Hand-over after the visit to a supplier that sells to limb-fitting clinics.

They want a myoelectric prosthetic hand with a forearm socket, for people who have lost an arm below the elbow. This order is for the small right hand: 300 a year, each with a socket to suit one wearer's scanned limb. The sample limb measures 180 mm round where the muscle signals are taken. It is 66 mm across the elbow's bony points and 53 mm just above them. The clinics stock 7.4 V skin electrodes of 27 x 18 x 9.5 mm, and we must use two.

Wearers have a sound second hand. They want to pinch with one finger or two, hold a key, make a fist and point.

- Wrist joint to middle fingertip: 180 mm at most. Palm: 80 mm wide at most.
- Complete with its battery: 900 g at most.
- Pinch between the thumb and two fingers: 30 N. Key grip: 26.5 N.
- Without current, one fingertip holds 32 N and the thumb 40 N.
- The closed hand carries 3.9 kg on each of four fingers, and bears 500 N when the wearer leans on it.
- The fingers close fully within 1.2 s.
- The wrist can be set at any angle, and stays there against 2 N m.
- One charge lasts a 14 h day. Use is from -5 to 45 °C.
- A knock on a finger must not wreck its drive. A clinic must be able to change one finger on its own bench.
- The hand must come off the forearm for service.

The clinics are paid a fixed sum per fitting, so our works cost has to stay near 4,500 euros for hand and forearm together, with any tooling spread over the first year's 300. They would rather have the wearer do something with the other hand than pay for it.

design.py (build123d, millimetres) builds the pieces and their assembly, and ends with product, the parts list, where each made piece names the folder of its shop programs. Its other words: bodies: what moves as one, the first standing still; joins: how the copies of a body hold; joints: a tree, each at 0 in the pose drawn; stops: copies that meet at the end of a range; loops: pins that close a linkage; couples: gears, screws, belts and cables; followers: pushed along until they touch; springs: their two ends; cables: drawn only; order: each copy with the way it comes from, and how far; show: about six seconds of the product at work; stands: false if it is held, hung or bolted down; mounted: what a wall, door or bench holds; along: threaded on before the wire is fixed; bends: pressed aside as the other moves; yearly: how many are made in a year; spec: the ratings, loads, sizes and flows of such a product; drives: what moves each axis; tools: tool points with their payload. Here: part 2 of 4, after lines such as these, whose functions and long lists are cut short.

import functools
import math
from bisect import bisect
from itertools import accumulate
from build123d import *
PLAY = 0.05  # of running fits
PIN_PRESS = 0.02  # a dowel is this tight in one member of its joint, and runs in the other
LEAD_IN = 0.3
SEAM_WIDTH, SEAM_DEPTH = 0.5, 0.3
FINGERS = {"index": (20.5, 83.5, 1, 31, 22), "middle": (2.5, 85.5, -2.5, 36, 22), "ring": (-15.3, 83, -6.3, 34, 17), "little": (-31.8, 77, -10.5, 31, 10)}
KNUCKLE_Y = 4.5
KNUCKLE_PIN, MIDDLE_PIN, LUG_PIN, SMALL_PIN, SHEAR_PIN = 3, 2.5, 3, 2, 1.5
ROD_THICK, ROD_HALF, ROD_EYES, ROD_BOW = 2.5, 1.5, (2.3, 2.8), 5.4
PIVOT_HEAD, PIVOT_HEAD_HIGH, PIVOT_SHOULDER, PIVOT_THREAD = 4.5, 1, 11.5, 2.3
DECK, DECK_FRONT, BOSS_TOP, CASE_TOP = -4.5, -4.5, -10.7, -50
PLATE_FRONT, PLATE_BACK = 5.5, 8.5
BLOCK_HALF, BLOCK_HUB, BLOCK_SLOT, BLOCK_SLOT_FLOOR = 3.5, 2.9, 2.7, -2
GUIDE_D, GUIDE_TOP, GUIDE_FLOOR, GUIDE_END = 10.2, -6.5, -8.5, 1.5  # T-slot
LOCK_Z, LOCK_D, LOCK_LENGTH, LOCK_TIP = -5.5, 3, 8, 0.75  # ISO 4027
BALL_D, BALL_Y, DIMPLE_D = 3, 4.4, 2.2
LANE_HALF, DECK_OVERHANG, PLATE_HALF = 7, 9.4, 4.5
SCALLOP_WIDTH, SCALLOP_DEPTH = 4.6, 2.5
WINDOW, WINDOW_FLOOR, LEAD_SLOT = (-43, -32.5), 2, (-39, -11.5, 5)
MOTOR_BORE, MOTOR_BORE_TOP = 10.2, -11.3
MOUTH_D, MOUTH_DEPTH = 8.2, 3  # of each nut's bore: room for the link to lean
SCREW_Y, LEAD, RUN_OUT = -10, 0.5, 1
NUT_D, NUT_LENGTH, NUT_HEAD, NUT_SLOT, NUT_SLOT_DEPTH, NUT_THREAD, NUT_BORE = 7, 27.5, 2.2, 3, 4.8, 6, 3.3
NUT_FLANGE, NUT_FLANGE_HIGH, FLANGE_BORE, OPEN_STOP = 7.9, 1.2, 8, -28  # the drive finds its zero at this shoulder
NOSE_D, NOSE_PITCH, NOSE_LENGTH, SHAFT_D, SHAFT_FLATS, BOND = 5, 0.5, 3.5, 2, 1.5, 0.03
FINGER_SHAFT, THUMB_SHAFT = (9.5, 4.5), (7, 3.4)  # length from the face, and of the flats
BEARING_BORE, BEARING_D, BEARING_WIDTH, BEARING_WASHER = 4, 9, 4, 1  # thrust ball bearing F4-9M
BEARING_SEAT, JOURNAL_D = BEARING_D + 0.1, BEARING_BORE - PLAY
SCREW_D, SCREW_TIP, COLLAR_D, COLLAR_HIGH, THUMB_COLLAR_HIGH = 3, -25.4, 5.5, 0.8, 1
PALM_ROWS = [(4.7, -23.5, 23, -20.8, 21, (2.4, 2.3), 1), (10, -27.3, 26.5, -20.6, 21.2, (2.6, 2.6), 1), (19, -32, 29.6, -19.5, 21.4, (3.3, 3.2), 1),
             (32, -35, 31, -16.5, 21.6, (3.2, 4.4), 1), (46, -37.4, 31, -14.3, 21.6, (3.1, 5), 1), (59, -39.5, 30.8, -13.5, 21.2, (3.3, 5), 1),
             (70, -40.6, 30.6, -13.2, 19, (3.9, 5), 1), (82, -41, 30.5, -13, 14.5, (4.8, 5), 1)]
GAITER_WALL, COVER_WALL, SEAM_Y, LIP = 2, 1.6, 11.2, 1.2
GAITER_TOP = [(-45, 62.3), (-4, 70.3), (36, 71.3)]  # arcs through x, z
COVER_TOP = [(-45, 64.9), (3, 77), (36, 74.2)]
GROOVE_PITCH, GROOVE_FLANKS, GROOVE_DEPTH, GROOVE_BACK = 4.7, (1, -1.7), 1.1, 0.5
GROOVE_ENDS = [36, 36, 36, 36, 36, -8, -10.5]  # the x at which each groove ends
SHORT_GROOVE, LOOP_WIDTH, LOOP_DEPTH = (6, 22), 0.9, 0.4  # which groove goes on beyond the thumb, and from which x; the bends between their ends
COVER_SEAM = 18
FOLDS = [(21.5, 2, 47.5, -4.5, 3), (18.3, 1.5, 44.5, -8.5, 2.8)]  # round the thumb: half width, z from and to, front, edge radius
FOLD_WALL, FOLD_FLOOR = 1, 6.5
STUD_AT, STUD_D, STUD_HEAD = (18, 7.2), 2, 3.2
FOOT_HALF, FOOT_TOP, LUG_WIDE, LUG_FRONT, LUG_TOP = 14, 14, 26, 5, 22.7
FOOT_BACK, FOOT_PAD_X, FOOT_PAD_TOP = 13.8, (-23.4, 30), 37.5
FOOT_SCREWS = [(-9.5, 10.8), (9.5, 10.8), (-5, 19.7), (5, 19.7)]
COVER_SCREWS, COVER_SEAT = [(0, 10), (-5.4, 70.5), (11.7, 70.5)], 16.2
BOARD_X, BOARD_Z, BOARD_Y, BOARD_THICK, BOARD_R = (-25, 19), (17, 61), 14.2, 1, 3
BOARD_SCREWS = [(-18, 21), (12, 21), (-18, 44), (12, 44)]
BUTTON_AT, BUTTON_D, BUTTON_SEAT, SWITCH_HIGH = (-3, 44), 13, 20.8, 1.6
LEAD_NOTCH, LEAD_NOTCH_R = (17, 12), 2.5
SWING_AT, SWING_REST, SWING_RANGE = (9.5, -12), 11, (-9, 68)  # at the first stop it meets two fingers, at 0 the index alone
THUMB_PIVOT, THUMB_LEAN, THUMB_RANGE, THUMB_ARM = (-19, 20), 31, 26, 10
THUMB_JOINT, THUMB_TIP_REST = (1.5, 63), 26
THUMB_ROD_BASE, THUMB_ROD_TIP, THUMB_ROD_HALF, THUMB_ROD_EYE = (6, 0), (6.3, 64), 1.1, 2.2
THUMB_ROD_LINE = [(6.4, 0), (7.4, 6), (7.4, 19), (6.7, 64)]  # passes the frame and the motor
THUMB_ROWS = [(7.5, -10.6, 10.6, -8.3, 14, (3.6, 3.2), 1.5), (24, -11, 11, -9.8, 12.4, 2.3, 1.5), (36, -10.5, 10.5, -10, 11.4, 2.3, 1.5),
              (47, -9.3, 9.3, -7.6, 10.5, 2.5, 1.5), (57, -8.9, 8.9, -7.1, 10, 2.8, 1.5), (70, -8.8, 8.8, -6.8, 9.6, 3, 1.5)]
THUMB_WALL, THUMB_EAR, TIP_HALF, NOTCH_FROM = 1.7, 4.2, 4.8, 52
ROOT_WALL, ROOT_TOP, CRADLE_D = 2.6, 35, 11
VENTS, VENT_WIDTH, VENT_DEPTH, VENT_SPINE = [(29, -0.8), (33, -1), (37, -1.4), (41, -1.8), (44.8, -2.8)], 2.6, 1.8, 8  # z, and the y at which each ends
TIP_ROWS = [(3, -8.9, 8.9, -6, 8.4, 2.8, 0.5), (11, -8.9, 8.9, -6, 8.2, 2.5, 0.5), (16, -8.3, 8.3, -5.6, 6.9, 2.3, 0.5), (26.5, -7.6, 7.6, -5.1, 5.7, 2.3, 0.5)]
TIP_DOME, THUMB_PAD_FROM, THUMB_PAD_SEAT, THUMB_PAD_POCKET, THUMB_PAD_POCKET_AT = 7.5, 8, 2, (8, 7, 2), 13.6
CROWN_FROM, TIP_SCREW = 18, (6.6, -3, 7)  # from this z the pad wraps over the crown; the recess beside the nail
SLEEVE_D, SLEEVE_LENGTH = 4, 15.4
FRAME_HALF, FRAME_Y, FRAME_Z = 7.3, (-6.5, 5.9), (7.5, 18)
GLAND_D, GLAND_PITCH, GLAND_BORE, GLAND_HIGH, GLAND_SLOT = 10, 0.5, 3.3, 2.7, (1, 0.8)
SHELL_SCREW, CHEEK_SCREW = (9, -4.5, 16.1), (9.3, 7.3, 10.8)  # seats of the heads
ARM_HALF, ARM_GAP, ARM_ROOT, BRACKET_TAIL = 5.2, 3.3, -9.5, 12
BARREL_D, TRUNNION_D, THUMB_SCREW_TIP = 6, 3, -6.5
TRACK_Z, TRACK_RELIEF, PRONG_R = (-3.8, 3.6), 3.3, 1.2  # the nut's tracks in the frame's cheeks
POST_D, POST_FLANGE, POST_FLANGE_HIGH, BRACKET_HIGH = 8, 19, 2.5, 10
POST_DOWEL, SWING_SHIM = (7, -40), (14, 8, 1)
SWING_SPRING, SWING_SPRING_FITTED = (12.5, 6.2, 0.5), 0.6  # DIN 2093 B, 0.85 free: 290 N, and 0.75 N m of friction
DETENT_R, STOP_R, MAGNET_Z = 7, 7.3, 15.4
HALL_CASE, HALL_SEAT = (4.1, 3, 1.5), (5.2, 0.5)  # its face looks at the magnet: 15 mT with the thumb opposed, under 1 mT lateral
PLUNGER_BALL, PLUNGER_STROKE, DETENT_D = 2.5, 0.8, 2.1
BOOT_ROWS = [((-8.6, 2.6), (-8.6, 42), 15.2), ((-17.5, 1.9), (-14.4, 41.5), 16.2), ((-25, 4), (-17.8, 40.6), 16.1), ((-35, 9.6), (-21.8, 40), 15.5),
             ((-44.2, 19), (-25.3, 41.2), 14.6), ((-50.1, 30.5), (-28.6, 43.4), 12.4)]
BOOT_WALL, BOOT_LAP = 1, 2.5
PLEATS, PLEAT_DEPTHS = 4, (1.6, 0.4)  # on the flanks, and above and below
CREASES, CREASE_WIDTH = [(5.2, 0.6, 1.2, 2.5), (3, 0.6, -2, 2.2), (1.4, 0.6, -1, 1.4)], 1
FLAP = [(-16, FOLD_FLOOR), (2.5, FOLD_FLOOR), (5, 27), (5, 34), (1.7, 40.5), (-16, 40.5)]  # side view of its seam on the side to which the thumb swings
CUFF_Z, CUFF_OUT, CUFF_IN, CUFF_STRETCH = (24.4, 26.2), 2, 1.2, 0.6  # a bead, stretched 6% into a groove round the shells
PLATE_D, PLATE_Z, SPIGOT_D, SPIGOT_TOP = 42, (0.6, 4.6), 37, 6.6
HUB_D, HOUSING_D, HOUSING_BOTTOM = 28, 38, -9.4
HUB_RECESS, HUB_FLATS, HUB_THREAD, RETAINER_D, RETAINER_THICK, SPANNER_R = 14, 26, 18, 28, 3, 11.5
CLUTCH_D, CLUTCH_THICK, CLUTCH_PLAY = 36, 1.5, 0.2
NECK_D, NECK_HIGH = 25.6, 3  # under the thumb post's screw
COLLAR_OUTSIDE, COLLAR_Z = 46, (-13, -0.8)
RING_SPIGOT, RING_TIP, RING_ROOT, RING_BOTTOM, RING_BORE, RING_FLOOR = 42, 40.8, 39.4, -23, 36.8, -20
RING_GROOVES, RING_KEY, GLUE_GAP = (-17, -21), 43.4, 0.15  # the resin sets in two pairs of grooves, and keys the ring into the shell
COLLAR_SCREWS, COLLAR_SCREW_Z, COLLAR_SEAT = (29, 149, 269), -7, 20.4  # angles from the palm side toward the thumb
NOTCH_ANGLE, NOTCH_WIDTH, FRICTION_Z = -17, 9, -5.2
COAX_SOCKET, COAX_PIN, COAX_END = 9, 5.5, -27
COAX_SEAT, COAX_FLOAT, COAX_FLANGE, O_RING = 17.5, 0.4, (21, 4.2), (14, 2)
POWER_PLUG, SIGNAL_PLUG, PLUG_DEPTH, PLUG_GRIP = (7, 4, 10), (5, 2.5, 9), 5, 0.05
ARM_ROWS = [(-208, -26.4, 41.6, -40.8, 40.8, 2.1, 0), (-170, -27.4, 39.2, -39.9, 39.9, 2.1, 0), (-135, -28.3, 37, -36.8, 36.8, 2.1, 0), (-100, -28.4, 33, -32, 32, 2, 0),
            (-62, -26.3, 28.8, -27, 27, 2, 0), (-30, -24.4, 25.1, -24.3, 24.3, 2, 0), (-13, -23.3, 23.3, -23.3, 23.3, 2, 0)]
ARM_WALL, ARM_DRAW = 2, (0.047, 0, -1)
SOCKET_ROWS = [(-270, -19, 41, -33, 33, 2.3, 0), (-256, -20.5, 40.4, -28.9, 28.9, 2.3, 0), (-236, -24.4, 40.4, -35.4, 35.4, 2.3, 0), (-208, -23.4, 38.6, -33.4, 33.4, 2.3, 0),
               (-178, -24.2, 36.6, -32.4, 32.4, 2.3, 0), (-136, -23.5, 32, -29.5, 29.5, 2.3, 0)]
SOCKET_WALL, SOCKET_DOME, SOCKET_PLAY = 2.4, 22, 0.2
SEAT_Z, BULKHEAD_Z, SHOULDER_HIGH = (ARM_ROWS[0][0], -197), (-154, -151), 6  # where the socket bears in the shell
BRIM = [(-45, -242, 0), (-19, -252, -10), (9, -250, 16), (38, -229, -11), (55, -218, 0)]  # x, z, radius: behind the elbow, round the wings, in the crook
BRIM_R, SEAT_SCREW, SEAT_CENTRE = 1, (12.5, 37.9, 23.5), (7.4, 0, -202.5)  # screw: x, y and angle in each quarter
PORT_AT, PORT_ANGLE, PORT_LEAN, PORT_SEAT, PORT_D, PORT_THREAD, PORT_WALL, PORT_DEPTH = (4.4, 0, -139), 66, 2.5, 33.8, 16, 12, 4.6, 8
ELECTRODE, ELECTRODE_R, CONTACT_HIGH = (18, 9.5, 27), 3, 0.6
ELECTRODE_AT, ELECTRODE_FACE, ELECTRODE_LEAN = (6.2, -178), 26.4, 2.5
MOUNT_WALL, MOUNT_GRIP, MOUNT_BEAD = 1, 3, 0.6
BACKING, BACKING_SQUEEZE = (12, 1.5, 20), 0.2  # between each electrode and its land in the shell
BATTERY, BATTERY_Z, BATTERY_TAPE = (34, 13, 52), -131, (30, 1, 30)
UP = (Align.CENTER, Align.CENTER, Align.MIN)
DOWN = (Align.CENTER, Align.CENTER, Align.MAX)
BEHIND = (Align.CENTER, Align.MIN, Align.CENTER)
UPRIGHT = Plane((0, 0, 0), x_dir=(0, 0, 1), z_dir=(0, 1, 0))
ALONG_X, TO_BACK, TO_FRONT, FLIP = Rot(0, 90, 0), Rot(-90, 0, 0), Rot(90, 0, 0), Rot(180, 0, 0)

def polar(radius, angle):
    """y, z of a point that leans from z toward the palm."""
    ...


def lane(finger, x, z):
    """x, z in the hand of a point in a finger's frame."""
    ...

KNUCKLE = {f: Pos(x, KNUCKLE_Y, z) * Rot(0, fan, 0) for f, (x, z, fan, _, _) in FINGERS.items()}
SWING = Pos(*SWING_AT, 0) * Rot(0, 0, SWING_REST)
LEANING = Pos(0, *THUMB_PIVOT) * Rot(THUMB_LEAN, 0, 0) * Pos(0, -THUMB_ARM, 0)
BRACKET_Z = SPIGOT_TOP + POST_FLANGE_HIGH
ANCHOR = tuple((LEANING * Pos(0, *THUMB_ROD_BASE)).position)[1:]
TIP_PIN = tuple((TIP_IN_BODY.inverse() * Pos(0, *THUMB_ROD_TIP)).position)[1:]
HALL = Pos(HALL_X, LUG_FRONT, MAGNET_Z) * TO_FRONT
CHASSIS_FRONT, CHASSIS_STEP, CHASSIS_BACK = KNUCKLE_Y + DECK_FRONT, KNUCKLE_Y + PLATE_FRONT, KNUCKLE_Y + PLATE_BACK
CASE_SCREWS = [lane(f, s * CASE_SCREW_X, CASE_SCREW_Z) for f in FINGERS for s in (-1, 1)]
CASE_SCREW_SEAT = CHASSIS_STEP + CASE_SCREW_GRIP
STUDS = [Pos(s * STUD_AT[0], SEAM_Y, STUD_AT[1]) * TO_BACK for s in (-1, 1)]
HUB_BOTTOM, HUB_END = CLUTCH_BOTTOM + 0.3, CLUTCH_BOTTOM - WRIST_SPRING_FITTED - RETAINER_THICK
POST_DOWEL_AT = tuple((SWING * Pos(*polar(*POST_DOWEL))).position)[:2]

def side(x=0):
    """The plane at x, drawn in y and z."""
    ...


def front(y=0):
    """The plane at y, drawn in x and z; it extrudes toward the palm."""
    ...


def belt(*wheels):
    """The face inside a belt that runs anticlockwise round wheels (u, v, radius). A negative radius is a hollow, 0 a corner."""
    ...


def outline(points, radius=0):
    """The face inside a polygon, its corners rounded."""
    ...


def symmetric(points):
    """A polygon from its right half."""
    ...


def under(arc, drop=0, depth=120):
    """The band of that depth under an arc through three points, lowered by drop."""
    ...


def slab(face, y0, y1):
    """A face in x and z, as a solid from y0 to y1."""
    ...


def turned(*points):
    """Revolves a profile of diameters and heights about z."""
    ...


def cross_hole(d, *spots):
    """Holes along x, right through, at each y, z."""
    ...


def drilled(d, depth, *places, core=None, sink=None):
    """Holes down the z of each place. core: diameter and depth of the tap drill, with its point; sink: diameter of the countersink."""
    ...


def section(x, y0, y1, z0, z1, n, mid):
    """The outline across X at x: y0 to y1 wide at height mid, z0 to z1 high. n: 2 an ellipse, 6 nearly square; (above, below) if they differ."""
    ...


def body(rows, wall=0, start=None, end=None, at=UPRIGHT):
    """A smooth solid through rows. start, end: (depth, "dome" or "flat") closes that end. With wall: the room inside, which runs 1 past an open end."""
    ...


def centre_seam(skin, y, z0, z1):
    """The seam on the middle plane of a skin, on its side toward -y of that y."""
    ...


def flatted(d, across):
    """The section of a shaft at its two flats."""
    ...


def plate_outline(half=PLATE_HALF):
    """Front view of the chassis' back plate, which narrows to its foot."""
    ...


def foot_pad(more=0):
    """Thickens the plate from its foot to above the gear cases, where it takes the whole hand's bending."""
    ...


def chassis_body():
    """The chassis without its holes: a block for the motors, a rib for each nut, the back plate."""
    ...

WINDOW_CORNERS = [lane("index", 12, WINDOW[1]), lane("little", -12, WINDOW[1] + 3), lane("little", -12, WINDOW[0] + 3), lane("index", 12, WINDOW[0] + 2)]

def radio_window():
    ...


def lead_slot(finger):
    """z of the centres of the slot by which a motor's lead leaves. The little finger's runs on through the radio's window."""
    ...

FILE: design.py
def chassis_blank():
    """The chassis as milled from its front and back."""
    with BuildPart() as chassis:
        add(chassis_body())
        add(slab(outline(WINDOW_CORNERS), -20, KNUCKLE_Y + WINDOW_FLOOR), mode=Mode.SUBTRACT)
        with BuildSketch(front(BOARD_Y)), Locations(*BOARD_SCREWS):
            Circle(2.2)
        extrude(amount=BOARD_Y - CHASSIS_BACK)
        for f, g in zip(FINGERS, list(FINGERS)[1:]):  # scallops between the knuckles
            ends = [(Vector(lane(f, 0, z)) + Vector(lane(g, 0, z))) / 2 for z in (BOSS_TOP, DECK + 3)]
            add(slab(belt(*((p.X, p.Y, SCALLOP_WIDTH / 2) for p in ends)), -5, CHASSIS_FRONT + SCALLOP_DEPTH), mode=Mode.SUBTRACT)
        add(slab(radio_window(), CHASSIS_STEP, BOARD_Y), mode=Mode.SUBTRACT)
        for f, place in KNUCKLE.items():
            extrude(place * (front(PLATE_BACK) * belt(*((0, z, LEAD_SLOT[2] / 2) for z in lead_slot(f)))), 5, mode=Mode.SUBTRACT)
    return chassis.part


def make_chassis():
    on_back = lambda spots, y=CHASSIS_BACK: [Pos(x, y, z) * TO_BACK for x, z in spots]
    lanes = KNUCKLE.values()
    with BuildPart() as chassis:
        add(chassis_blank())
        for place in lanes:
            extrude(place * Pos(0, 0, GUIDE_FLOOR) * belt((0, -12, GUIDE_D / 2), (0, GUIDE_END, GUIDE_D / 2)), GUIDE_TOP - GUIDE_FLOOR, mode=Mode.SUBTRACT)
            with Locations(place * Pos(0, 0, GUIDE_FLOOR)):
                Box(2 * (BLOCK_HALF + PLAY), 30, 10, align=UP, mode=Mode.SUBTRACT)
        drilled(DIMPLE_D, 1, *(place * Pos(0, BALL_Y, GUIDE_FLOOR) for place in lanes))
        for size, depth in ((NUT_D, 42), (MOUTH_D, MOUTH_DEPTH)):
            drilled(size, depth, *(place * Pos(0, SCREW_Y, BOSS_TOP) for place in lanes))
        drilled(FLANGE_BORE, OPEN_STOP - CASE_TOP + 2, *(place * Pos(0, SCREW_Y, CASE_TOP - 2) * FLIP for place in lanes))
        drilled(MOTOR_BORE, MOTOR_BORE_TOP - CASE_TOP + 2, *(place * Pos(0, 0, CASE_TOP - 2) * FLIP for place in lanes))
        drilled(FLANGE_BORE, 1, *(place * Pos(0, SCREW_Y, CASE_TOP) * FLIP for place in lanes), sink=FLANGE_BORE + 2 * LEAD_IN)
        drilled(2.4, 3, *on_back(CASE_SCREWS))
        drilled(4.2, FOOT_BACK - CASE_SCREW_SEAT, *on_back(CASE_SCREWS, FOOT_BACK))
        drilled(3.4, 4, *on_back(FOOT_SCREWS, FOOT_BACK), sink=6.8)
        drilled(2, 5.4, *on_back(COVER_SCREWS[:1], FOOT_BACK), *on_back(COVER_SCREWS[1:]), *on_back(BOARD_SCREWS, BOARD_Y), core=(1.6, 6.4))
    return chassis.part


@functools.cache
def palm_skin(wall=0):
    return body(PALM_ROWS, wall)


@functools.cache
def fold(half, z0, z1, face, radius, wall=0):
    """A cushion round the thumb's root, which sinks into the palm behind it."""
    mid = (z0 + z1) / 2
    rows = [(face, -half, half, z0, z1, 2.3, mid), (face + radius + 1.5, -half, half, z0, z1, 2.3, mid), (13, 6 - half, half - 4, z0 + 8, z1 - 3, 2.2, mid)]
    return body(rows, wall, start=(radius, "flat"), at=Plane(SWING * Rot(0, 0, 90)))


def fold_rooms(wall):
    """The cushions are thin, so that they fold as the thumb swings; their foot on the wrist plate is solid."""
    return [fold(*cushion, wall).split(Plane.XY.offset(FOLD_FLOOR + wall - 0.9)) for cushion in FOLDS]


def mound(wall=0):
    """The palm and its cushions, less a wall."""
    return [palm_skin(wall), *(fold(*cushion, wall) for cushion in FOLDS)]


def flap_room(more=0):
    """Where the skin belongs to the thumb gaiter, so that the seam lies behind all that swings."""
    rim = outline(FLAP, BOOT_LAP + 1).outer_wire()
    return SWING * Solid.extrude(side() * Face(rim.offset_2d(more) if more else rim), (30, 0, 0))


def thumb_hole(wall):
    """The section of the thumb gaiter's root, less a wall."""
    (root, z0), (_, z1), half = BOOT_ROWS[0]
    return SWING * Rot(0, 0, 90) * Face(section(root, wall - half, half - wall, z0 + wall, z1 - wall, 2.3, (z0 + z1) / 2))


def thumb_way(wall):
    """The bore of the cushions' spigot, which leaves their foot standing."""
    with BuildPart() as bore:
        extrude(thumb_hole(BOOT_WALL + PLAY + wall), BOOT_LAP + 3, both=True)
        with Locations(SWING * Pos(0, FOLDS[-1][3], 0)):
            Box(40, 20, FOLD_FLOOR + wall - 0.9, align=(Align.CENTER, Align.MIN, Align.MIN), mode=Mode.SUBTRACT)
    return bore.part


def groove(drop, end, keep=Keep.BOTTOM):
    """A V-groove round the front of the palm, drop under the gaiter's edge, which fades out at both ends."""
    below = palm_skin() & slab(under(GAITER_TOP, drop), -30, GROOVE_BACK).split(side(end), keep)
    line = max(below.edges(), key=lambda edge: (edge @ 0.5).Z - (edge @ 0.5).Y)
    count, wires = round(line.length / 3), []
    for k in range(count + 1):
        out = (line % (k / count)).cross(Vector(0, 0, (line @ 1).X - (line @ 0).X)).normalized()
        root = line @ (k / count) - out * GROOVE_DEPTH * (-0.2, 0.65, 1)[min(k, count - k, 2)]
        wires.append(Wire.make_polygon([root, *(root + (out * GROOVE_DEPTH + Vector(0, 0, flank)) * 1.4 for flank in GROOVE_FLANKS)]))
    return Solid.make_loft(wires)


def groove_loops():
    """On the little finger's side the ribs between the grooves end round."""
    x, radius = PALM_ROWS[4][1], GROOVE_PITCH / 2
    top = under(GAITER_TOP).split(side(x), Keep.BOTTOM).bounding_box().max.Y
    with BuildPart() as loops:
        with BuildSketch(side(x)):
            with Locations(*((GROOVE_BACK - 3, top - (k + 0.5) * GROOVE_PITCH) for k in range(1, len(GROOVE_ENDS)))):
                Circle(radius + LOOP_WIDTH / 2)
                Circle(radius - LOOP_WIDTH / 2, mode=Mode.SUBTRACT)
                Rectangle(10, 10, align=(Align.MAX, Align.CENTER), mode=Mode.SUBTRACT)
        extrude(amount=6, both=True)
        add(palm_skin(LOOP_DEPTH), mode=Mode.SUBTRACT)
    return loops.part


def make_palm_gaiter():
    """Ribbed skin of the palm. Its lip hooks behind the chassis, where the back cover traps it, and buttons onto the cover's two studs."""
    with BuildPart() as room:
        add(palm_skin(GAITER_WALL))
        add(slab(under(GAITER_TOP, GAITER_WALL), -30, CHASSIS_STEP), mode=Mode.INTERSECT)
        add([hollow - flap_room(FOLD_WALL) for hollow in fold_rooms(FOLD_WALL)])
        add(fold_rooms(GAITER_WALL))
    with BuildPart() as rebate:  # the thumb gaiter's flap is bonded flush into it
        add(flap_room(PLAY))
        add(mound(BOOT_WALL + PLAY), mode=Mode.SUBTRACT)
    with BuildPart() as gaiter:
        add(palm_skin())
        add(slab(under(GAITER_TOP), -30, CHASSIS_FRONT) + slab(under(COVER_TOP), CHASSIS_FRONT, SEAM_Y), mode=Mode.INTERSECT)
        add([groove(k * GROOVE_PITCH, end) for k, end in enumerate(GROOVE_ENDS, 1)], mode=Mode.SUBTRACT)
        add([groove(SHORT_GROOVE[0] * GROOVE_PITCH, SHORT_GROOVE[1], Keep.TOP), groove_loops()], mode=Mode.SUBTRACT)
        for cushion in FOLDS:
            add(fold(*cushion))
        extrude(thumb_hole(BOOT_WALL + PLAY), BOOT_LAP, both=True)  # the thumb gaiter is bonded over this spigot
        add(room.part, mode=Mode.SUBTRACT)
        for opening in (thumb_way(FOLD_WALL), flap_room(-BOOT_LAP), rebate.part):
            add(opening, mode=Mode.SUBTRACT)
        with Locations((*SWING_AT, SPIGOT_TOP - 0.2)):  # clears the thumb post
            Cylinder(POST_FLANGE / 2 + 0.2, POST_FLANGE_HIGH + 0.5, align=UP, mode=Mode.SUBTRACT)
        Cylinder(PLATE_D / 2 + 0.2, PALM_ROWS[0][0] + 0.05, align=UP, mode=Mode.SUBTRACT)
        Cylinder(SPIGOT_D / 2 + 0.1, SPIGOT_TOP + 0.1, align=UP, mode=Mode.SUBTRACT)
        add(slab(outline(plate_outline(LANE_HALF - LIP)), CHASSIS_STEP, SEAM_Y), mode=Mode.SUBTRACT)
        add(slab(belt(*((x, z, LEAD_NOTCH_R) for x, z in symmetric([LEAD_NOTCH]))), CHASSIS_STEP - 1, SEAM_Y), mode=Mode.SUBTRACT)
        add(chassis_body(), mode=Mode.SUBTRACT)
        drilled(STUD_D, LIP, *STUDS)
    return gaiter.part


def make_back_cover():
    screws = [Pos(x, COVER_SEAT, z) * TO_BACK for x, z in COVER_SCREWS]
    button = Pos(BUTTON_AT[0], BUTTON_SEAT, BUTTON_AT[1]) * TO_BACK
    with BuildPart() as room:
        add(palm_skin(COVER_WALL))
        add(slab(under(COVER_TOP, COVER_WALL), 0, 30), mode=Mode.INTERSECT)
        with Locations(*screws):  # bosses
            Cylinder(3.3, 20, mode=Mode.SUBTRACT)
        with Locations(*STUDS):
            Cylinder(STUD_HEAD / 2, 20, mode=Mode.SUBTRACT)
    with BuildPart() as cover:
        add(palm_skin())
        add(slab(under(COVER_TOP), SEAM_Y, 30), mode=Mode.INTERSECT)
        add(Solid.make_box(80, 30, SEAM_WIDTH, Plane((-40, 0, COVER_SEAM))) - palm_skin(LOOP_DEPTH), mode=Mode.SUBTRACT)
        add(room.part, mode=Mode.SUBTRACT)
        add(slab(outline(plate_outline(PLATE_HALF + 0.3)), CHASSIS_STEP, CHASSIS_BACK), mode=Mode.SUBTRACT)
        add(foot_pad(0.3), mode=Mode.SUBTRACT)
        with Locations(*STUDS):
            Cylinder(STUD_D / 2, LIP, align=DOWN)
            with Locations((0, 0, -LIP)):
                Cone(STUD_D / 2 - 0.2, STUD_HEAD / 2, 1.6, align=DOWN)
        drilled(2.4, 6, *screws, sink=4.5)
        drilled(4.8, 8, *(place * FLIP for place in screws))
        drilled(BUTTON_D + 0.4, 3, button * FLIP)
        drilled(BUTTON_D - 4, 3, button)
    return cover.part


def make_programme_button():
    """A rubber membrane whose stem stands over the board's switch."""
    stem = BUTTON_SEAT - BOARD_Y - BOARD_THICK - SWITCH_HIGH - 0.5
    with BuildPart() as button:
        turned((0, 1.4), (BUTTON_D - 6, 1.4), (BUTTON_D - 4, 0.9), (BUTTON_D - 0.6, 0.9), (BUTTON_D, 0), (3.4, 0), (2.8, -stem), (0, -stem))
    return button.part


def make_control_board():
    """Its x is the hand's x, and its y runs toward the wrist."""
    with BuildPart() as board:
        with BuildSketch():
            with Locations((sum(BOARD_X) / 2, -sum(BOARD_Z) / 2)):
                RectangleRounded(BOARD_X[1] - BOARD_X[0], BOARD_Z[1] - BOARD_Z[0], BOARD_R)
            with Locations(*((x, -z) for x, z in BOARD_SCREWS)):
                Circle(1.1, mode=Mode.SUBTRACT)
        extrude(amount=BOARD_THICK)
    return board.part


# ---------------------------------------------------------------- thumb

SHIM_Z = BRACKET_Z + BRACKET_HIGH
POST_STEP, POST_GUIDE = POST_FLANGE_HIGH + BRACKET_HIGH + 0.8, SWING_SPRING[1] - 0.2
POST_TOP = POST_FLANGE_HIGH + BRACKET_HIGH + SWING_SHIM[2] + SWING_SPRING_FITTED
THUMB_POST = [(POST_GUIDE, POST_TOP), (POST_GUIDE, POST_STEP), (POST_D - 0.6, POST_STEP), (POST_D - 0.04, POST_STEP - LEAD_IN), (POST_D - 0.04, POST_FLANGE_HIGH),
              (POST_FLANGE, POST_FLANGE_HIGH), (POST_FLANGE, 0)]


def post_slots():
    """The way of the stop pin, and the opposed detent, within which the thumb is aimed by hand at one finger or two."""
    with BuildSketch() as slots:
        for radius, width, first, last in ((STOP_R, SMALL_PIN + 0.1, *(180 + end for end in SWING_RANGE)), (DETENT_R, DETENT_D, SWING_RANGE[0], 0)):
            SlotArc(Edge.make_three_point_arc(*(polar(radius, a) for a in (first, (first + last) / 2, last))), width)
    return slots.sketch.faces()


def make_thumb_post():
    """Carries the swing's stops and detents. A dowel clocks it, and its length sets the disc spring that presses the bracket on its flange."""
    with BuildPart() as post:
        turned(*THUMB_POST, (4.1, 0), (4.1, POST_TOP))
        extrude(post_slots(), POST_FLANGE_HIGH, both=True, mode=Mode.SUBTRACT)
        drilled(DETENT_D, POST_FLANGE_HIGH, Pos(*polar(DETENT_R, SWING_RANGE[1]), POST_FLANGE_HIGH))
        drilled(SMALL_PIN + PLAY, POST_FLANGE_HIGH, Pos(*polar(*POST_DOWEL), POST_FLANGE_HIGH))
    return post.part


def fork_spot(radius):
    """y, z on the middle line of the bracket's slot, at radius from the thumb's pivot."""
    y, z = polar(radius, 90 + THUMB_LEAN - THUMB_RANGE / 2)
    return THUMB_PIVOT[0] + y, THUMB_PIVOT[1] + z


def make_thumb_bracket():
    """Swings on the post. Its fork carries the thumb's pivot, the rod's anchor and the slots for the nut's trunnions."""
    top = BRACKET_Z + BRACKET_HIGH
    flank = belt((-17, BRACKET_Z + 3, 3), (BRACKET_TAIL, BRACKET_Z, 0), (BRACKET_TAIL, top, 0), (-12.4, top + 2.5, -2.5), (*THUMB_PIVOT, 3.6), (*fork_spot(THUMB_ARM), 3.8))
    with BuildPart() as bracket:
        extrude(side() * flank, ARM_HALF, both=True)
        extrude(outline(symmetric([(ARM_GAP, -40), (ARM_GAP, ARM_ROOT)])), 30, mode=Mode.SUBTRACT)
        extrude(side() * belt((*fork_spot(THUMB_ARM - 0.3), TRUNNION_D / 2), (*fork_spot(18), TRUNNION_D / 2)), 10, both=True, mode=Mode.SUBTRACT)
        cross_hole(KNUCKLE_PIN + PLAY, THUMB_PIVOT)
        cross_hole(SMALL_PIN, ANCHOR)
        drilled(POST_D, BRACKET_HIGH, Pos(0, 0, BRACKET_Z) * FLIP, sink=POST_D + 2 * LEAD_IN)
        drilled(4, BRACKET_HIGH, Pos(0, DETENT_R, top))  # M4, for the ball plunger
        drilled(SMALL_PIN, BRACKET_HIGH, Pos(0, -STOP_R, top))
        drilled(3.1, 2, Pos(0, BRACKET_TAIL, MAGNET_Z) * TO_BACK)
    return bracket.part


THUMB_BEARING_TOP = FRAME_Z[1] - NOSE_LENGTH - 0.2
THUMB_SCREW_TOP, THUMB_COLLAR = THUMB_BEARING_TOP - 0.1, THUMB_BEARING_TOP - BEARING_WIDTH - THUMB_COLLAR_HIGH
GLAND_TAPPED = THUMB_COLLAR + 1 - FRAME_Z[0]
THUMB_SCREW = [(SCREW_D - 0.8, THUMB_SCREW_TIP), (SCREW_D, THUMB_SCREW_TIP + 0.4), (SCREW_D, THUMB_COLLAR), (COLLAR_D, THUMB_COLLAR)]
THUMB_JOURNAL = [(BEARING_BORE - 0.6, THUMB_SCREW_TOP), (JOURNAL_D, THUMB_SCREW_TOP - LEAD_IN), *((d, THUMB_COLLAR + THUMB_COLLAR_HIGH) for d in (JOURNAL_D, COLLAR_D))]
THUMB_GLAND = [(GLAND_D - 0.6, 0), (GLAND_D, -LEAD_IN), (GLAND_D, -GLAND_HIGH)]


def make_thumb_frame():
    """Holds the motor, and the screw between its thrust bearing and the gland; its cheeks straddle the bracket.
    The nut's trunnions run in a track in each cheek, which takes the side force of the bracket's slots off the screw."""
    (y0, y1), (z0, z1) = FRAME_Y, FRAME_Z
    prongs = [(s * (TRUNNION_D / 2 + PRONG_R), TRACK_Z[0] + PRONG_R, PRONG_R) for s in (-1, 1)]
    with BuildPart() as frame:
        extrude(side() * belt((y0, z0, 0), *prongs, (THUMB_ARM, 0, 2.9), (7.3, 10, 3), (y1, z1, 0), (y0, z1, 0)), FRAME_HALF, both=True)
        extrude(side() * outline([(-10, -6), (16, -6), (16, 20), (y1, 20), (y1, z0), (-10, z0)]), ARM_HALF + 0.1, both=True, mode=Mode.SUBTRACT)
        extrude(side() * outline(symmetric([(TRUNNION_D / 2, z) for z in TRACK_Z])), FRAME_HALF, both=True, mode=Mode.SUBTRACT)
        cross_hole(TRACK_RELIEF, (0, TRACK_Z[1]))
        for size, depth in ((GLAND_D, GLAND_TAPPED), (GLAND_D - GLAND_PITCH, GLAND_TAPPED + 1), (BEARING_SEAT, THUMB_BEARING_TOP - z0)):
            drilled(size, depth, Pos(0, 0, z0) * FLIP)
        drilled(NOSE_D, z1 - z0, Pos(0, 0, z1))
        cross_hole(KNUCKLE_PIN - PIN_PRESS, (THUMB_ARM, 0))
        cross_hole(2, SHELL_SCREW[1:], CHEEK_SCREW[1:])  # M2
    return frame.part


def make_thumb_screw():
    """M3 x 0.5, of tempered bar (QT800), slotted for the flats of the motor's shaft.
    Its collar bears on the thrust bearing in a grip, and on the gland when the thumb's back is pushed."""
    with BuildPart() as screw:
        turned((0, THUMB_SCREW_TIP), *THUMB_SCREW, *reversed(THUMB_JOURNAL), (0, THUMB_SCREW_TOP))
        with Locations((0, 0, THUMB_SCREW_TOP)):
            Box(SHAFT_FLATS, COLLAR_D, THUMB_SHAFT[1], align=DOWN, mode=Mode.SUBTRACT)
    return screw.part


def make_thumb_gland():
    """M10 x 0.5. Sets the screw's end play, and leaves it free to line up between bearing and nut; the bracket stops on it just past open."""
    with BuildPart() as gland:
        turned(*THUMB_GLAND, (GLAND_BORE, -GLAND_HIGH), (GLAND_BORE, 0))
        with Locations((0, 0, -GLAND_HIGH)):
            Box(GLAND_SLOT[0], GLAND_D + 2, GLAND_SLOT[1], align=UP, mode=Mode.SUBTRACT)
    return gland.part


THUMB_NUT = [(0, FRAME_HALF - 0.1), (TRUNNION_D - 0.6, FRAME_HALF - 0.1), (TRUNNION_D - PLAY, FRAME_HALF - 0.4), (TRUNNION_D - PLAY, ARM_GAP - 0.1), (BARREL_D, ARM_GAP - 0.1)]
THUMB_NUT += [(d, -z) for d, z in reversed(THUMB_NUT)]


def make_thumb_nut():
    with BuildPart() as nut:
        turned(*THUMB_NUT)
        cross_hole(SCREW_D, (0, 0))
    return nut.part


def make_thumb_rod():
    with BuildPart() as rod:
        with BuildSketch(side()):
            add(outline([(y + s * THUMB_ROD_HALF, z) for s in (1, -1) for y, z in THUMB_ROD_LINE[::s]]))
            with Locations(THUMB_ROD_BASE, THUMB_ROD_TIP):
                Circle(THUMB_ROD_EYE)
        extrude(amount=ROD_THICK / 2, both=True)
        cross_hole(SMALL_PIN + PLAY, THUMB_ROD_BASE)
        cross_hole(MIDDLE_PIN - PIN_PRESS, THUMB_ROD_TIP)
    return rod.part


def cuff(depth, more=0):
    """The ring round the thumb's body in which its gaiter ends."""
    _, x0, x1, y0, y1, n, mid = THUMB_ROWS[1]
    outer, inner = (UPRIGHT * section(CUFF_Z[0] - more, x0 - out, x1 + out, y0 - out, y1 + out, n, mid) for out in (CUFF_OUT, -depth))
    return Solid.extrude(Face(outer, [inner]), (0, 0, CUFF_Z[1] - CUFF_Z[0] + 2 * more))


def both_sides(x, y, z):
    """A place that looks toward +x, and its mirror image."""
    return [Pos(s * x, y, z) * Rot(0, s * 90, 0) for s in (1, -1)]


@functools.cache
def thumb_shells():
    """Both halves as one: they clasp the frame, and end in two ears for the tip."""
    y, z = THUMB_JOINT
    with BuildPart() as vents:
        with BuildSketch(side()):
            with Locations(*((end - 6, at + 0.4) for at, end in VENTS)):
                SlotOverall(12, VENT_WIDTH, rotation=-12)
        extrude(amount=15, both=True)
        Box(VENT_SPINE, 40, 120, mode=Mode.SUBTRACT)
        add(body(THUMB_ROWS, VENT_DEPTH), mode=Mode.SUBTRACT)
    with BuildPart() as cradle:  # backs the vents
        with Locations((0, 0, CUFF_Z[0])):
            Box(30, 15, NOTCH_FROM - 4 - CUFF_Z[0], align=(Align.CENTER, Align.MAX, Align.MIN))
        Cylinder(CRADLE_D / 2, 120, mode=Mode.SUBTRACT)
    with BuildPart() as shells:
        add(body(THUMB_ROWS))
        for wall, z0, z1 in ((ROOT_WALL, FRAME_Z[1], ROOT_TOP + 1), (THUMB_WALL, ROOT_TOP, z - 5)):
            add(body(THUMB_ROWS, wall) & (Solid.make_box(40, 40, z1 - z0, Plane((-20, -20, z0))) - cradle.part), mode=Mode.SUBTRACT)
        add([vents.part, cuff(CUFF_IN, 0.1)], mode=Mode.SUBTRACT)
        extrude(side() * belt((-14, 0, 0), (16, 0, 0), (16, z - 8, 0), (y + 5, z - 2.6, 0), (y, z, THUMB_EAR), (y - 6, z - 1, 0), (-14, z - 5, 0)), 15, both=True, mode=Mode.INTERSECT)
        with Locations((0, 0, z - 5.5)):
            Box(2 * TIP_HALF + 0.4, 40, 20, align=UP, mode=Mode.SUBTRACT)
        extrude(front() * belt((0, NOTCH_FROM + 4.5, 4.5), (0, z, 4.5)), 15, mode=Mode.SUBTRACT)  # the tip's heel swings here
        pocket = [(FRAME_Y[0] - 0.1, 5), (12, 5), (10.3, 11.4), (FRAME_Y[1] + 0.2, FRAME_Z[1] + 0.1), (FRAME_Y[0] - 0.1, FRAME_Z[1] + 0.1)]
        extrude(side() * outline(pocket), FRAME_HALF, both=True, mode=Mode.SUBTRACT)
        with Locations((0, 6.8, 21)):  # way of the rod
            Box(ROD_THICK + 1, 5, 30, mode=Mode.SUBTRACT)
        with Locations((0, 1.2, 14.5)):  # way of the motor's lead
            Box(2 * FRAME_HALF + 4, 2.4, 17, mode=Mode.SUBTRACT)
        cross_hole(SLEEVE_D + 0.1, THUMB_JOINT)
        drilled(5.2, 3, *(seat * FLIP for seat in both_sides(SLEEVE_LENGTH / 2, y, z)))
        seats = both_sides(*SHELL_SCREW) + both_sides(*CHEEK_SCREW)
        drilled(4.8, 4, *(seat * FLIP for seat in seats))
        drilled(2.2, 4, *seats, sink=4.5)
    return shells.part


def make_outer_thumb_shell():
    with BuildPart() as shell:
        add(thumb_shells())
        split(bisect_by=side(PLAY))
    return shell.part


def make_inner_thumb_shell():
    with BuildPart() as shell:
        add(make_outer_thumb_shell())
        mirror(about=Plane.YZ, mode=Mode.REPLACE)
    return shell.part


def thumb_pad_room(gap=0):
    start = THUMB_PAD_FROM + gap
    return Solid.extrude(side(-15) * outline([(THUMB_PAD_SEAT, start), (15, start), (15, CROWN_FROM + 10), (THUMB_PAD_SEAT - 10, CROWN_FROM + 10), (THUMB_PAD_SEAT, CROWN_FROM)]), (30, 0, 0))


def make_thumb_tip():
    with BuildPart() as tip:
        add(body(TIP_ROWS, end=(TIP_DOME, "dome")))
        add(thumb_pad_room(), mode=Mode.SUBTRACT)
        with BuildSketch(front(THUMB_PAD_SEAT)), Locations((0, THUMB_PAD_POCKET_AT)):  # locates the pad
            SlotOverall(THUMB_PAD_POCKET[0] - 0.2, THUMB_PAD_POCKET[1] - 0.2, rotation=90)
        extrude(amount=-0.8)
        with Locations(Pos(0, -4.3, 19) * Rot(85, 0, 0)):  # nail
            Cone(7.5, 11.5, 3, align=UP, mode=Mode.SUBTRACT)
        add(centre_seam(tip.part, -3, TIP_ROWS[0][0], CROWN_FROM + 6), mode=Mode.SUBTRACT)
        drilled(2, 5, Pos(*TIP_SCREW) * ALONG_X * FLIP)
        cross_hole(2 * THUMB_EAR + 0.8, (0, 0))
        extrude(side() * outline([(2, 2.6), (10, 6.6), (10, 0), (2, 0)]), 10, both=True, mode=Mode.SUBTRACT)  # clears the shells when bent
        extrude(side() * belt((-4.4, -2.4, 1.2), (0, 0, 3.8), (*TIP_PIN, 2.6), (2, 5.5, 2), (-3.4, 4.5, 2)), TIP_HALF, both=True)
        extrude(side() * belt((*TIP_PIN, THUMB_ROD_EYE + 0.4), (4, -6, 2), (12, 2, 3)), ROD_THICK / 2 + 0.2, both=True, mode=Mode.SUBTRACT)
        cross_hole(SLEEVE_D + PLAY, (0, 0))
        cross_hole(MIDDLE_PIN + PLAY, TIP_PIN)
    return tip.part


def make_thumb_pad():
    with BuildPart() as pad:
        add(body(TIP_ROWS, end=(TIP_DOME, "dome")))
        add(thumb_pad_room(0.2), mode=Mode.INTERSECT)
        with BuildSketch(front(THUMB_PAD_SEAT)), Locations((0, THUMB_PAD_POCKET_AT)):
            SlotOverall(*THUMB_PAD_POCKET[:2], rotation=90)
        extrude(amount=-THUMB_PAD_POCKET[2], mode=Mode.SUBTRACT)
    return pad.part


PIVOT_SLEEVE = [(SLEEVE_D - 0.6, SLEEVE_LENGTH / 2), (SLEEVE_D, SLEEVE_LENGTH / 2 - LEAD_IN), (SLEEVE_D, LEAD_IN - SLEEVE_LENGTH / 2), (SLEEVE_D - 0.6, -SLEEVE_LENGTH / 2)]


def make_pivot_sleeve():
    """Tapped M2.5 right through."""
    with BuildPart() as sleeve:
        turned(*PIVOT_SLEEVE, (2.5, -SLEEVE_LENGTH / 2), (2.5, SLEEVE_LENGTH / 2))
    return sleeve.part


def boot_place(low, high):
    """The plane of one section of the thumb gaiter: X along the thumb, Z from the lower to the upper point."""
    low, high = Vector(0, *low), Vector(0, *high)
    return Plane((low + high) / 2, x_dir=Vector(1, 0, 0).cross(high - low), z_dir=high - low)

def boot_ring(step, wall=0, depths=(0, 0, 0, 0), ahead=0):
    """The thumb gaiter's outline after so many quarters of a pleat, less a wall, and less depths on its four sides."""
    (root, z0), (_, z1), wide = BOOT_ROWS[0]
    rows = [((root - BOOT_LAP, z0), (root - BOOT_LAP, z1), wide), *BOOT_ROWS[1:]]
    (*low, half), (*high, _) = (Edge.make_spline([Vector(*row[k], row[2]) for row in rows]) @ (step / 4 / PLEATS) for k in (0, 1))
    flank, crest = (depth * (0, 0.5, 1, 0.5)[step % 4] for depth in PLEAT_DEPTHS)
    half, tall = half - wall - flank, math.dist(low, high) / 2 - wall - crest
    return boot_place(low, high) * section(ahead, depths[0] - half, half - depths[1], depths[2] - tall, tall - depths[3], 2.3, 0)


def crease(pleat, wall=0):
    """The round-bottomed gap of a fold that lies shut while the thumb is opposed, grown by a wall."""
    step, radius = 4 * pleat + 2, CREASE_WIDTH / 2 + wall
    root = [boot_ring(step, deep - CREASE_WIDTH / 2, CREASES[pleat], -ahead) for ahead, deep in (polar(radius, a) for a in range(-90, 91, 45))]
    return Solid.make_loft([boot_ring(step, -4, ahead=s * 0.98 * radius) for s in (-1, 1)]) - Solid.make_loft(root)


def boot_skin(wall=0, past=0):
    """Pleated and creased between a plain lap at the root and the cuff."""
    wires = [boot_ring(step, wall) for step in range(4 * PLEATS + 1)]
    with BuildPart() as skin:
        add(Solid.make_loft(wires))
        add([crease(pleat, wall) for pleat in range(len(CREASES))], mode=Mode.SUBTRACT)
        extrude(Face(wires[0]), BOOT_LAP + BOOT_WALL / 2 + 4 * past, dir=(0, 1, 0))
        if past:
            extrude(Face(wires[-1]), past, dir=boot_place(*BOOT_ROWS[-1][:2]).x_dir)
    return skin.part


def behind_boot():
    """All that lies behind the sleeve's root, but for the room of its flap."""
    return Solid.make_box(50, 25, 60, Plane((-25, BOOT_ROWS[0][0][0], -5))) - SWING.inverse() * flap_room()


def make_thumb_gaiter():
    """The gaiter's sleeve round the thumb's base. Its creases unfold as the thumb swings, and its flap goes slack; a moulding of its own"""
    with BuildPart() as gaiter:
        add([SWING.inverse() * (skin & flap_room()) for skin in mound()])
        add(boot_skin() - behind_boot())
        add([SWING.inverse() * (room & flap_room(1)) for room in mound(BOOT_WALL)], mode=Mode.SUBTRACT)
        add(boot_skin(BOOT_WALL, 0.3), mode=Mode.SUBTRACT)
        add(LEANING * cuff(CUFF_IN + CUFF_STRETCH))
    return gaiter.part


# ---------------------------------------------------------------- wrist

def radial(angle, radius, z):
    """A place on the wrist that looks outward, angle from the palm side toward the thumb."""
    return Rot(0, 0, angle) * Pos(0, -radius, z) * TO_FRONT


WRIST_PLATE = [(SPIGOT_D, SPIGOT_TOP), (SPIGOT_D, PLATE_Z[1]), (PLATE_D - 1.6, PLATE_Z[1]), (PLATE_D, PLATE_Z[1] - 0.8), (PLATE_D, PLATE_Z[0] + 0.8), (PLATE_D - 1.6, PLATE_Z[0]),
               (NECK_D, PLATE_Z[0]), (NECK_D, PLATE_Z[0] - NECK_HIGH), (HUB_D - PLAY, PLATE_Z[0] - NECK_HIGH), (HUB_D - PLAY, HUB_BOTTOM + LEAD_IN), (HUB_D - 0.6, HUB_BOTTOM)]
HUB_NOSE = [(HUB_THREAD, HUB_BOTTOM), (HUB_THREAD, HUB_END + 0.5), (HUB_THREAD - 1, HUB_END)]
HUB_FLATS_TOP, DOWEL_DEPTH = HOUSING_BOTTOM + 0.3, 3.7


def make_wrist_plate():
    """The hand's base: a hub that turns in the housing, a lug for the chassis, a seat for the thumb post."""
    with BuildPart() as plate:
        turned(*WRIST_PLATE, *HUB_NOSE, (HUB_RECESS, HUB_END), (HUB_RECESS, PLATE_Z[0]), (COAX_SOCKET, PLATE_Z[0]), (COAX_SOCKET, SPIGOT_TOP))
        extrude(Pos(0, 0, SPIGOT_TOP) * outline(symmetric([(LUG_WIDE / 2, LUG_FRONT), (LUG_WIDE / 2, CHASSIS_STEP)]), 1), LUG_TOP - SPIGOT_TOP)
        drilled(3, CHASSIS_STEP - LUG_FRONT, *(Pos(x, CHASSIS_STEP, z) * TO_BACK for x, z in FOOT_SCREWS))
        drilled(4, SPIGOT_TOP - PLATE_Z[0], Pos(*SWING_AT, SPIGOT_TOP))
        drilled(*HALL_SEAT, HALL)
        drilled(SMALL_PIN, DOWEL_DEPTH, Pos(*POST_DOWEL_AT, SPIGOT_TOP), core=(1.8, DOWEL_DEPTH + 0.7))
        with Locations(*((s * (HUB_FLATS / 2 + 1), 0, HUB_FLATS_TOP) for s in (-1, 1))):  # drive the clutch washer
            Box(2, HUB_D, 3, align=DOWN, mode=Mode.SUBTRACT)
    return plate.part


def make_wrist_housing():
    with BuildPart() as housing:
        top = PLATE_Z[0]
        turned((HOUSING_D - 0.6, top), (HOUSING_D - PLAY, top - LEAD_IN), (HOUSING_D - PLAY, HOUSING_BOTTOM + LEAD_IN), (HOUSING_D - 0.6, HOUSING_BOTTOM),
               (HUB_D, HOUSING_BOTTOM), (HUB_D, top - 0.5), (HUB_D + 1, top))
        drilled(2.5, 7, *(radial(a, HOUSING_D / 2 + 1, COLLAR_SCREW_Z) for a in COLLAR_SCREWS))
        drilled(4, 7, radial(NOTCH_ANGLE, HOUSING_D / 2 + 1, FRICTION_Z))
    return housing.part


def make_clutch_washer():
    """Turns with the hub; the disc spring squeezes the housing between it and the wrist plate."""
    with BuildPart() as washer:
        Cylinder(CLUTCH_D / 2, CLUTCH_THICK, align=UP)
        extrude(Rot(0, 0, 90) * flatted(HUB_D + CLUTCH_PLAY, HUB_FLATS + CLUTCH_PLAY), CLUTCH_THICK, both=True, mode=Mode.SUBTRACT)
    return washer.part


def make_wrist_retainer():
    """Ring nut M18 x 1 for a pin spanner. Flush with the hub's end, it gives the disc spring its fitted height."""
    with BuildPart() as retainer:
        Cylinder(RETAINER_D / 2, RETAINER_THICK, align=UP)
        Hole(HUB_THREAD / 2)
        with PolarLocations(SPANNER_R, 2):
            Hole(1)
    return retainer.part


LAMINATION_RING = [(COLLAR_OUTSIDE - 1.2, COLLAR_Z[1]), (COLLAR_OUTSIDE, COLLAR_Z[1] - 0.6), (COLLAR_OUTSIDE, COLLAR_Z[0]), (RING_SPIGOT, COLLAR_Z[0]), (RING_TIP, RING_BOTTOM)]
RING_INSIDE = [(HOUSING_D + 1, COLLAR_Z[1]), (HOUSING_D, COLLAR_Z[1] - 0.5), (HOUSING_D, HOUSING_BOTTOM), (RING_BORE, HOUSING_BOTTOM), (RING_BORE, RING_FLOOR)]


def make_lamination_ring():
    with BuildPart() as ring:
        turned(*LAMINATION_RING, (COAX_SEAT, RING_BOTTOM), (COAX_SEAT, RING_FLOOR - 0.5), (COAX_SEAT + 1, RING_FLOOR), *reversed(RING_INSIDE))
        for z in RING_GROOVES:
            with BuildSketch(Plane.XZ), Locations((RING_SPIGOT / 2, z + 1)):
                Rectangle(RING_SPIGOT - RING_ROOT, 2)
            revolve(axis=Axis.Z, mode=Mode.SUBTRACT)
        seats = [radial(a, COLLAR_SEAT, COLLAR_SCREW_Z) for a in COLLAR_SCREWS]
        drilled(2.8, 3, *seats)
        drilled(5, 4, *(seat * FLIP for seat in seats))
        notch = belt((0, 0, NOTCH_WIDTH / 2), (0, 10, NOTCH_WIDTH / 2))  # reaches the friction screw
        extrude(radial(NOTCH_ANGLE, 16, FRICTION_Z) * notch, 10, mode=Mode.SUBTRACT)
    return ring.part


# ---------------------------------------------------------------- forearm

PORT = Pos(*PORT_AT) * radial(PORT_ANGLE, PORT_SEAT, 0) * Rot(-PORT_LEAN, 0, 0)
SEAT_SCREWS = [Pos(*SEAT_CENTRE) * Rot(0, 0, half) * Pos(s * SEAT_SCREW[0], -SEAT_SCREW[1]) * radial(s * SEAT_SCREW[2], 0, 0) for half in (0, 180) for s in (-1, 1)]
SEAT_INSERTS = [seat * Pos(0, 0, -ARM_WALL) for seat in SEAT_SCREWS]
ELECTRODES = [Pos(ELECTRODE_AT[0], s * ELECTRODE_FACE, ELECTRODE_AT[1]) * Rot(0, 0, 90 - 90 * s) * Rot(ELECTRODE_LEAN, 0, 0) for s in (-1, 1)]
POWER_PLUGS = [Pos(0, 0, COAX_END) * FLIP, Pos(10, 0, BATTERY_Z + BATTERY[2])]
SIGNAL_PLUGS = [Pos(0, s * 4.3, COAX_END) * FLIP for s in (-1, 1)]


def make_forearm_shell():
    with BuildPart() as room:
        add(body(ARM_ROWS, ARM_WALL))
        split(bisect_by=Plane.XY.offset(RING_BOTTOM), keep=Keep.BOTTOM)
        with Locations(PORT * Pos(0, 0, -PORT_WALL)):  # flat for the port's nut
            Cylinder(PORT_D / 2 + 1.5, 10, align=UP, mode=Mode.SUBTRACT)
        with Locations(*(place * Pos(0, ELECTRODE[1] + BACKING[1] - BACKING_SQUEEZE) for place in ELECTRODES)):  # lands behind the electrodes
            Box(2 * BACKING[0], 5, BACKING[2] + 4, align=BEHIND, mode=Mode.SUBTRACT)
    with BuildPart() as shell:
        add(body(ARM_ROWS))
        with Locations(PORT):
            Cylinder(PORT_D / 2 + 1, PORT_WALL - 1, align=DOWN)
        add(room.part, mode=Mode.SUBTRACT)
        with Locations((0, 0, RING_BOTTOM)):
            Cone(RING_TIP / 2 + GLUE_GAP, RING_SPIGOT / 2 + GLUE_GAP, COLLAR_Z[0] - RING_BOTTOM, align=UP, mode=Mode.SUBTRACT)
        with Locations(*((0, 0, z) for z in RING_GROOVES)):
            Cylinder(RING_KEY / 2, 2, align=UP, mode=Mode.SUBTRACT)
        drilled(PORT_THREAD + 0.4, 8, PORT)
        drilled(PORT_D + 0.6, 3, PORT * FLIP)
        drilled(4.5, 5, *SEAT_SCREWS)
        drilled(8.5, 3, *(seat * FLIP for seat in SEAT_SCREWS))
    return shell.part


def round_electrode(out, y0, y1):
    """The electrode's outline grown by out, between two depths under the socket's inner face."""
    wide, _, long = ELECTRODE
    corners = symmetric([(wide / 2 + out, -long / 2 - out), (wide / 2 + out, long / 2 + out)])
    return slab(outline(corners, ELECTRODE_R + out), CONTACT_HIGH + y0, CONTACT_HIGH + y1)


def make_electrode_mount():
    """Buttons flush into the socket's window and seals it. Its collar is stretched round the electrode, and its web lets that follow the skin"""
    back = MOUNT_GRIP + MOUNT_WALL
    with BuildPart() as mount:
        add(round_electrode(4 * MOUNT_WALL, 0, MOUNT_WALL))  # lip and web
        add(round_electrode(3 * MOUNT_WALL, 0, back))
        add(round_electrode(3 * MOUNT_WALL + MOUNT_BEAD, MOUNT_GRIP, back))
        add(round_electrode(2 * MOUNT_WALL, MOUNT_WALL, back), mode=Mode.SUBTRACT)
        add(round_electrode(MOUNT_WALL, 0, back + 1))  # collar
        add(round_electrode(-0.3, 0, back + 1), mode=Mode.SUBTRACT)
    return mount.part


def make_inner_socket():
    """Takes the wearer's limb and hangs on the elbow by its wings. It bears in the shell at its seat and its bulkhead, and its shoulder takes the thrust"""
    ends, rim = dict(end=(SOCKET_DOME, "dome")), ARM_ROWS[0]
    ramp = [(CONTACT_HIGH, 30), (CONTACT_HIGH, -20), (CONTACT_HIGH + 14, -60), (30, -60), (30, 30)]
    with BuildPart() as limb:
        add(body(SOCKET_ROWS, SOCKET_WALL, **ends))
        for place in ELECTRODES:  # a flat round each electrode, which the limb meets over a ramp
            extrude(place * (side() * outline(ramp, 6)), 25, both=True, mode=Mode.SUBTRACT)
    with BuildPart() as bearers:
        for z0, z1 in (SEAT_Z, BULKHEAD_Z):
            with Locations((0, 0, z0)):
                Box(100, 100, z1 - z0, align=UP)
        with Locations(*(place * Pos(0, 8, ELECTRODE[2]) for place in ELECTRODES)):  # ways of the electrodes' leads
            Box(8, 12, 20, mode=Mode.SUBTRACT)
        with Locations(*(Pos(*SEAT_CENTRE) * Pos(0, s * (SOCKET_ROWS[3][4] + 0.6), 0) for s in (-1, 1))):  # pockets in the seat
            Box(SEAT_SCREW[0], 4, 20, mode=Mode.SUBTRACT)
        add(body(ARM_ROWS, ARM_WALL + SOCKET_PLAY), mode=Mode.INTERSECT)
    with BuildPart() as socket:
        add(body(SOCKET_ROWS, **ends))
        add(bearers.part)
        add(body([(rim[0] - SHOULDER_HIGH, rim[1] + 4, rim[2] - 4, rim[3] + 8.5, rim[4] - 8.5, *rim[5:]), (rim[0] - SOCKET_WALL, *rim[1:]), rim]))
        add([place * round_electrode(5 * MOUNT_WALL, -1, MOUNT_GRIP) for place in ELECTRODES])
        half, face, root = BATTERY[0] / 2 + 2, BATTERY[1] / 2 + BATTERY_TAPE[1], BULKHEAD_Z[0] + 1
        tray = symmetric([(half, face), (half, 0), (half + 2, 0), (half + 2, face + 2)])  # the battery is taped into it
        extrude(Pos(0, 0, root) * outline(tray, 0.8), BATTERY_Z + BATTERY_TAPE[2] + 4 - root)
        add(limb.part, mode=Mode.SUBTRACT)
        add(slab(belt((-45, -60, 0), *BRIM, (55, -60, 0)), -50, 50), mode=Mode.INTERSECT)
        brim = socket.faces().filter_by(lambda cut: cut.geom_type != GeomType.BSPLINE and cut.center().Z < SEAT_Z[0] - SHOULDER_HIGH)
        fillet([edge for edge in brim.edges() if edge.geom_type != GeomType.LINE], BRIM_R)
        for out, y0, y1 in ((4 * MOUNT_WALL + 0.1, -2, MOUNT_WALL), (3 * MOUNT_WALL - 0.1, 0, 12), (4 * MOUNT_WALL, MOUNT_GRIP, 12)):
            add([place * round_electrode(out, y0, y1) for place in ELECTRODES], mode=Mode.SUBTRACT)
        drilled(5, 5.8, *(place * Pos(0, 0, 1) for place in SEAT_INSERTS))
    return socket.part


# ---------------------------------------------------------------- bought parts

def hex_socket(key, top, depth):
    with BuildSketch(Plane.XY.offset(top)) as socket:
        RegularPolygon(key / 2, 6, major_radius=False)
    extrude(socket.sketch, -depth, mode=Mode.SUBTRACT)


def make_screw(kind, d, length):
    head = {"cap": [(1.5 * d + 0.8, 0), (1.5 * d + 0.8, d)], "button": [(1.9 * d, 0), (1.7 * d, 0.22 * d), (0.8 * d, 0.55 * d)], "sunk": [(2.24 * d, 0)]}[kind]
    neck = (d, -0.62 * d if kind == "sunk" else 0)
    top = [neck, *head][-1][1]
    with BuildPart() as screw:
        turned((0, -length), (0.76 * d, -length), (d, 0.12 * d - length), neck, *head, (0, top))
        hex_socket(0.65 * d, top, 0.45 * d)
    return screw.part


def make_lock_screw():
    """Set screw with a cone point of 90 degrees, which meets the ball inside the thread's root."""
    with BuildPart() as screw:
        turned((0, -LOCK_LENGTH), (LOCK_TIP, -LOCK_LENGTH), (LOCK_D, (LOCK_D - LOCK_TIP) / 2 - LOCK_LENGTH), (LOCK_D, 0), (0, 0))
        hex_socket(1.5, 0, 2)
    return screw.part


def make_knuckle_screw():
    """Low-head shoulder screw; the origin lies under the head."""
    end = -PIVOT_SHOULDER - PIVOT_THREAD
    with BuildPart() as screw:
        turned((0, end), (1.6, end), (2, end + 0.2), (2, -PIVOT_SHOULDER), (KNUCKLE_PIN - 0.03, -PIVOT_SHOULDER), (KNUCKLE_PIN - 0.03, 0), (PIVOT_HEAD, 0),
               (PIVOT_HEAD, PIVOT_HEAD_HIGH - 0.3), (PIVOT_HEAD - 0.6, PIVOT_HEAD_HIGH), (0, PIVOT_HEAD_HIGH))
        hex_socket(1.5, PIVOT_HEAD_HIGH, 1.3)
    return screw.part


def make_pin(d, length):
    with BuildPart() as pin:
        Cylinder(d / 2, length, align=UP)
        chamfer(pin.edges().filter_by(GeomType.CIRCLE), d / 10)
    return pin.part


def make_ring(outside, bore, high, align=UP):
    with BuildPart() as ring:
        Cylinder(outside / 2, high, align=align)
        Hole(bore / 2)
    return ring.part


def make_ball(d, z=0):
    with BuildPart() as ball, Locations((0, 0, z)):
        Sphere(d / 2)
    return ball.part


def make_plunger_body():
    with BuildPart() as plunger:
        turned((0, -9), (3.4, -9), (4, -8.7), (4, -0.3), (3.4, 0), (PLUNGER_BALL - 0.03, 0), (PLUNGER_BALL - 0.03, -0.15), (PLUNGER_BALL + 0.1, -0.15), (PLUNGER_BALL + 0.1, -5.5), (0, -5.5))
        with Locations((0, 0, -9)):
            Box(8, 0.6, 1.4, mode=Mode.SUBTRACT)
    return plunger.part


def make_friction_screw():
    with BuildPart() as screw:
        turned((0, 1.9), (2, 1.9), (2, 1), (3.2, 1), (4, 1.4), (4, 7.6), (3.2, 8), (0, 8))
        hex_socket(2, 8, 2.5)
    return screw.part


def make_coax_socket():
    """Four sliding contacts in a threaded sleeve, which turns with the hand."""
    with BuildPart() as socket:
        turned((0, SPIGOT_TOP), (COAX_SOCKET, SPIGOT_TOP), (COAX_SOCKET, PLATE_Z[0]), (13, PLATE_Z[0]), (13, -13), (COAX_PIN + 1, -13), (COAX_PIN + 0.1, -12.5), (COAX_PIN + 0.1, 2), (0, 2))
    return socket.part


def make_lead_plug(wide, thick, long):
    """A plug with one corner cut off as its key; the origin lies in the mouth of its socket."""
    with BuildPart() as plug:
        with BuildSketch(Plane.XY.offset(-PLUG_DEPTH)) as key:
            Rectangle(wide, thick)
            chamfer(key.vertices().sort_by_distance((wide, thick))[0], 1)
        extrude(amount=long)
    return plug.part


def plug_socket(size, *places):
    """Sockets that grip a lead plug of that size."""
    wide, thick, long = size
    add([place * make_lead_plug(wide - PLUG_GRIP, thick - PLUG_GRIP, long) for place in places], mode=Mode.SUBTRACT)
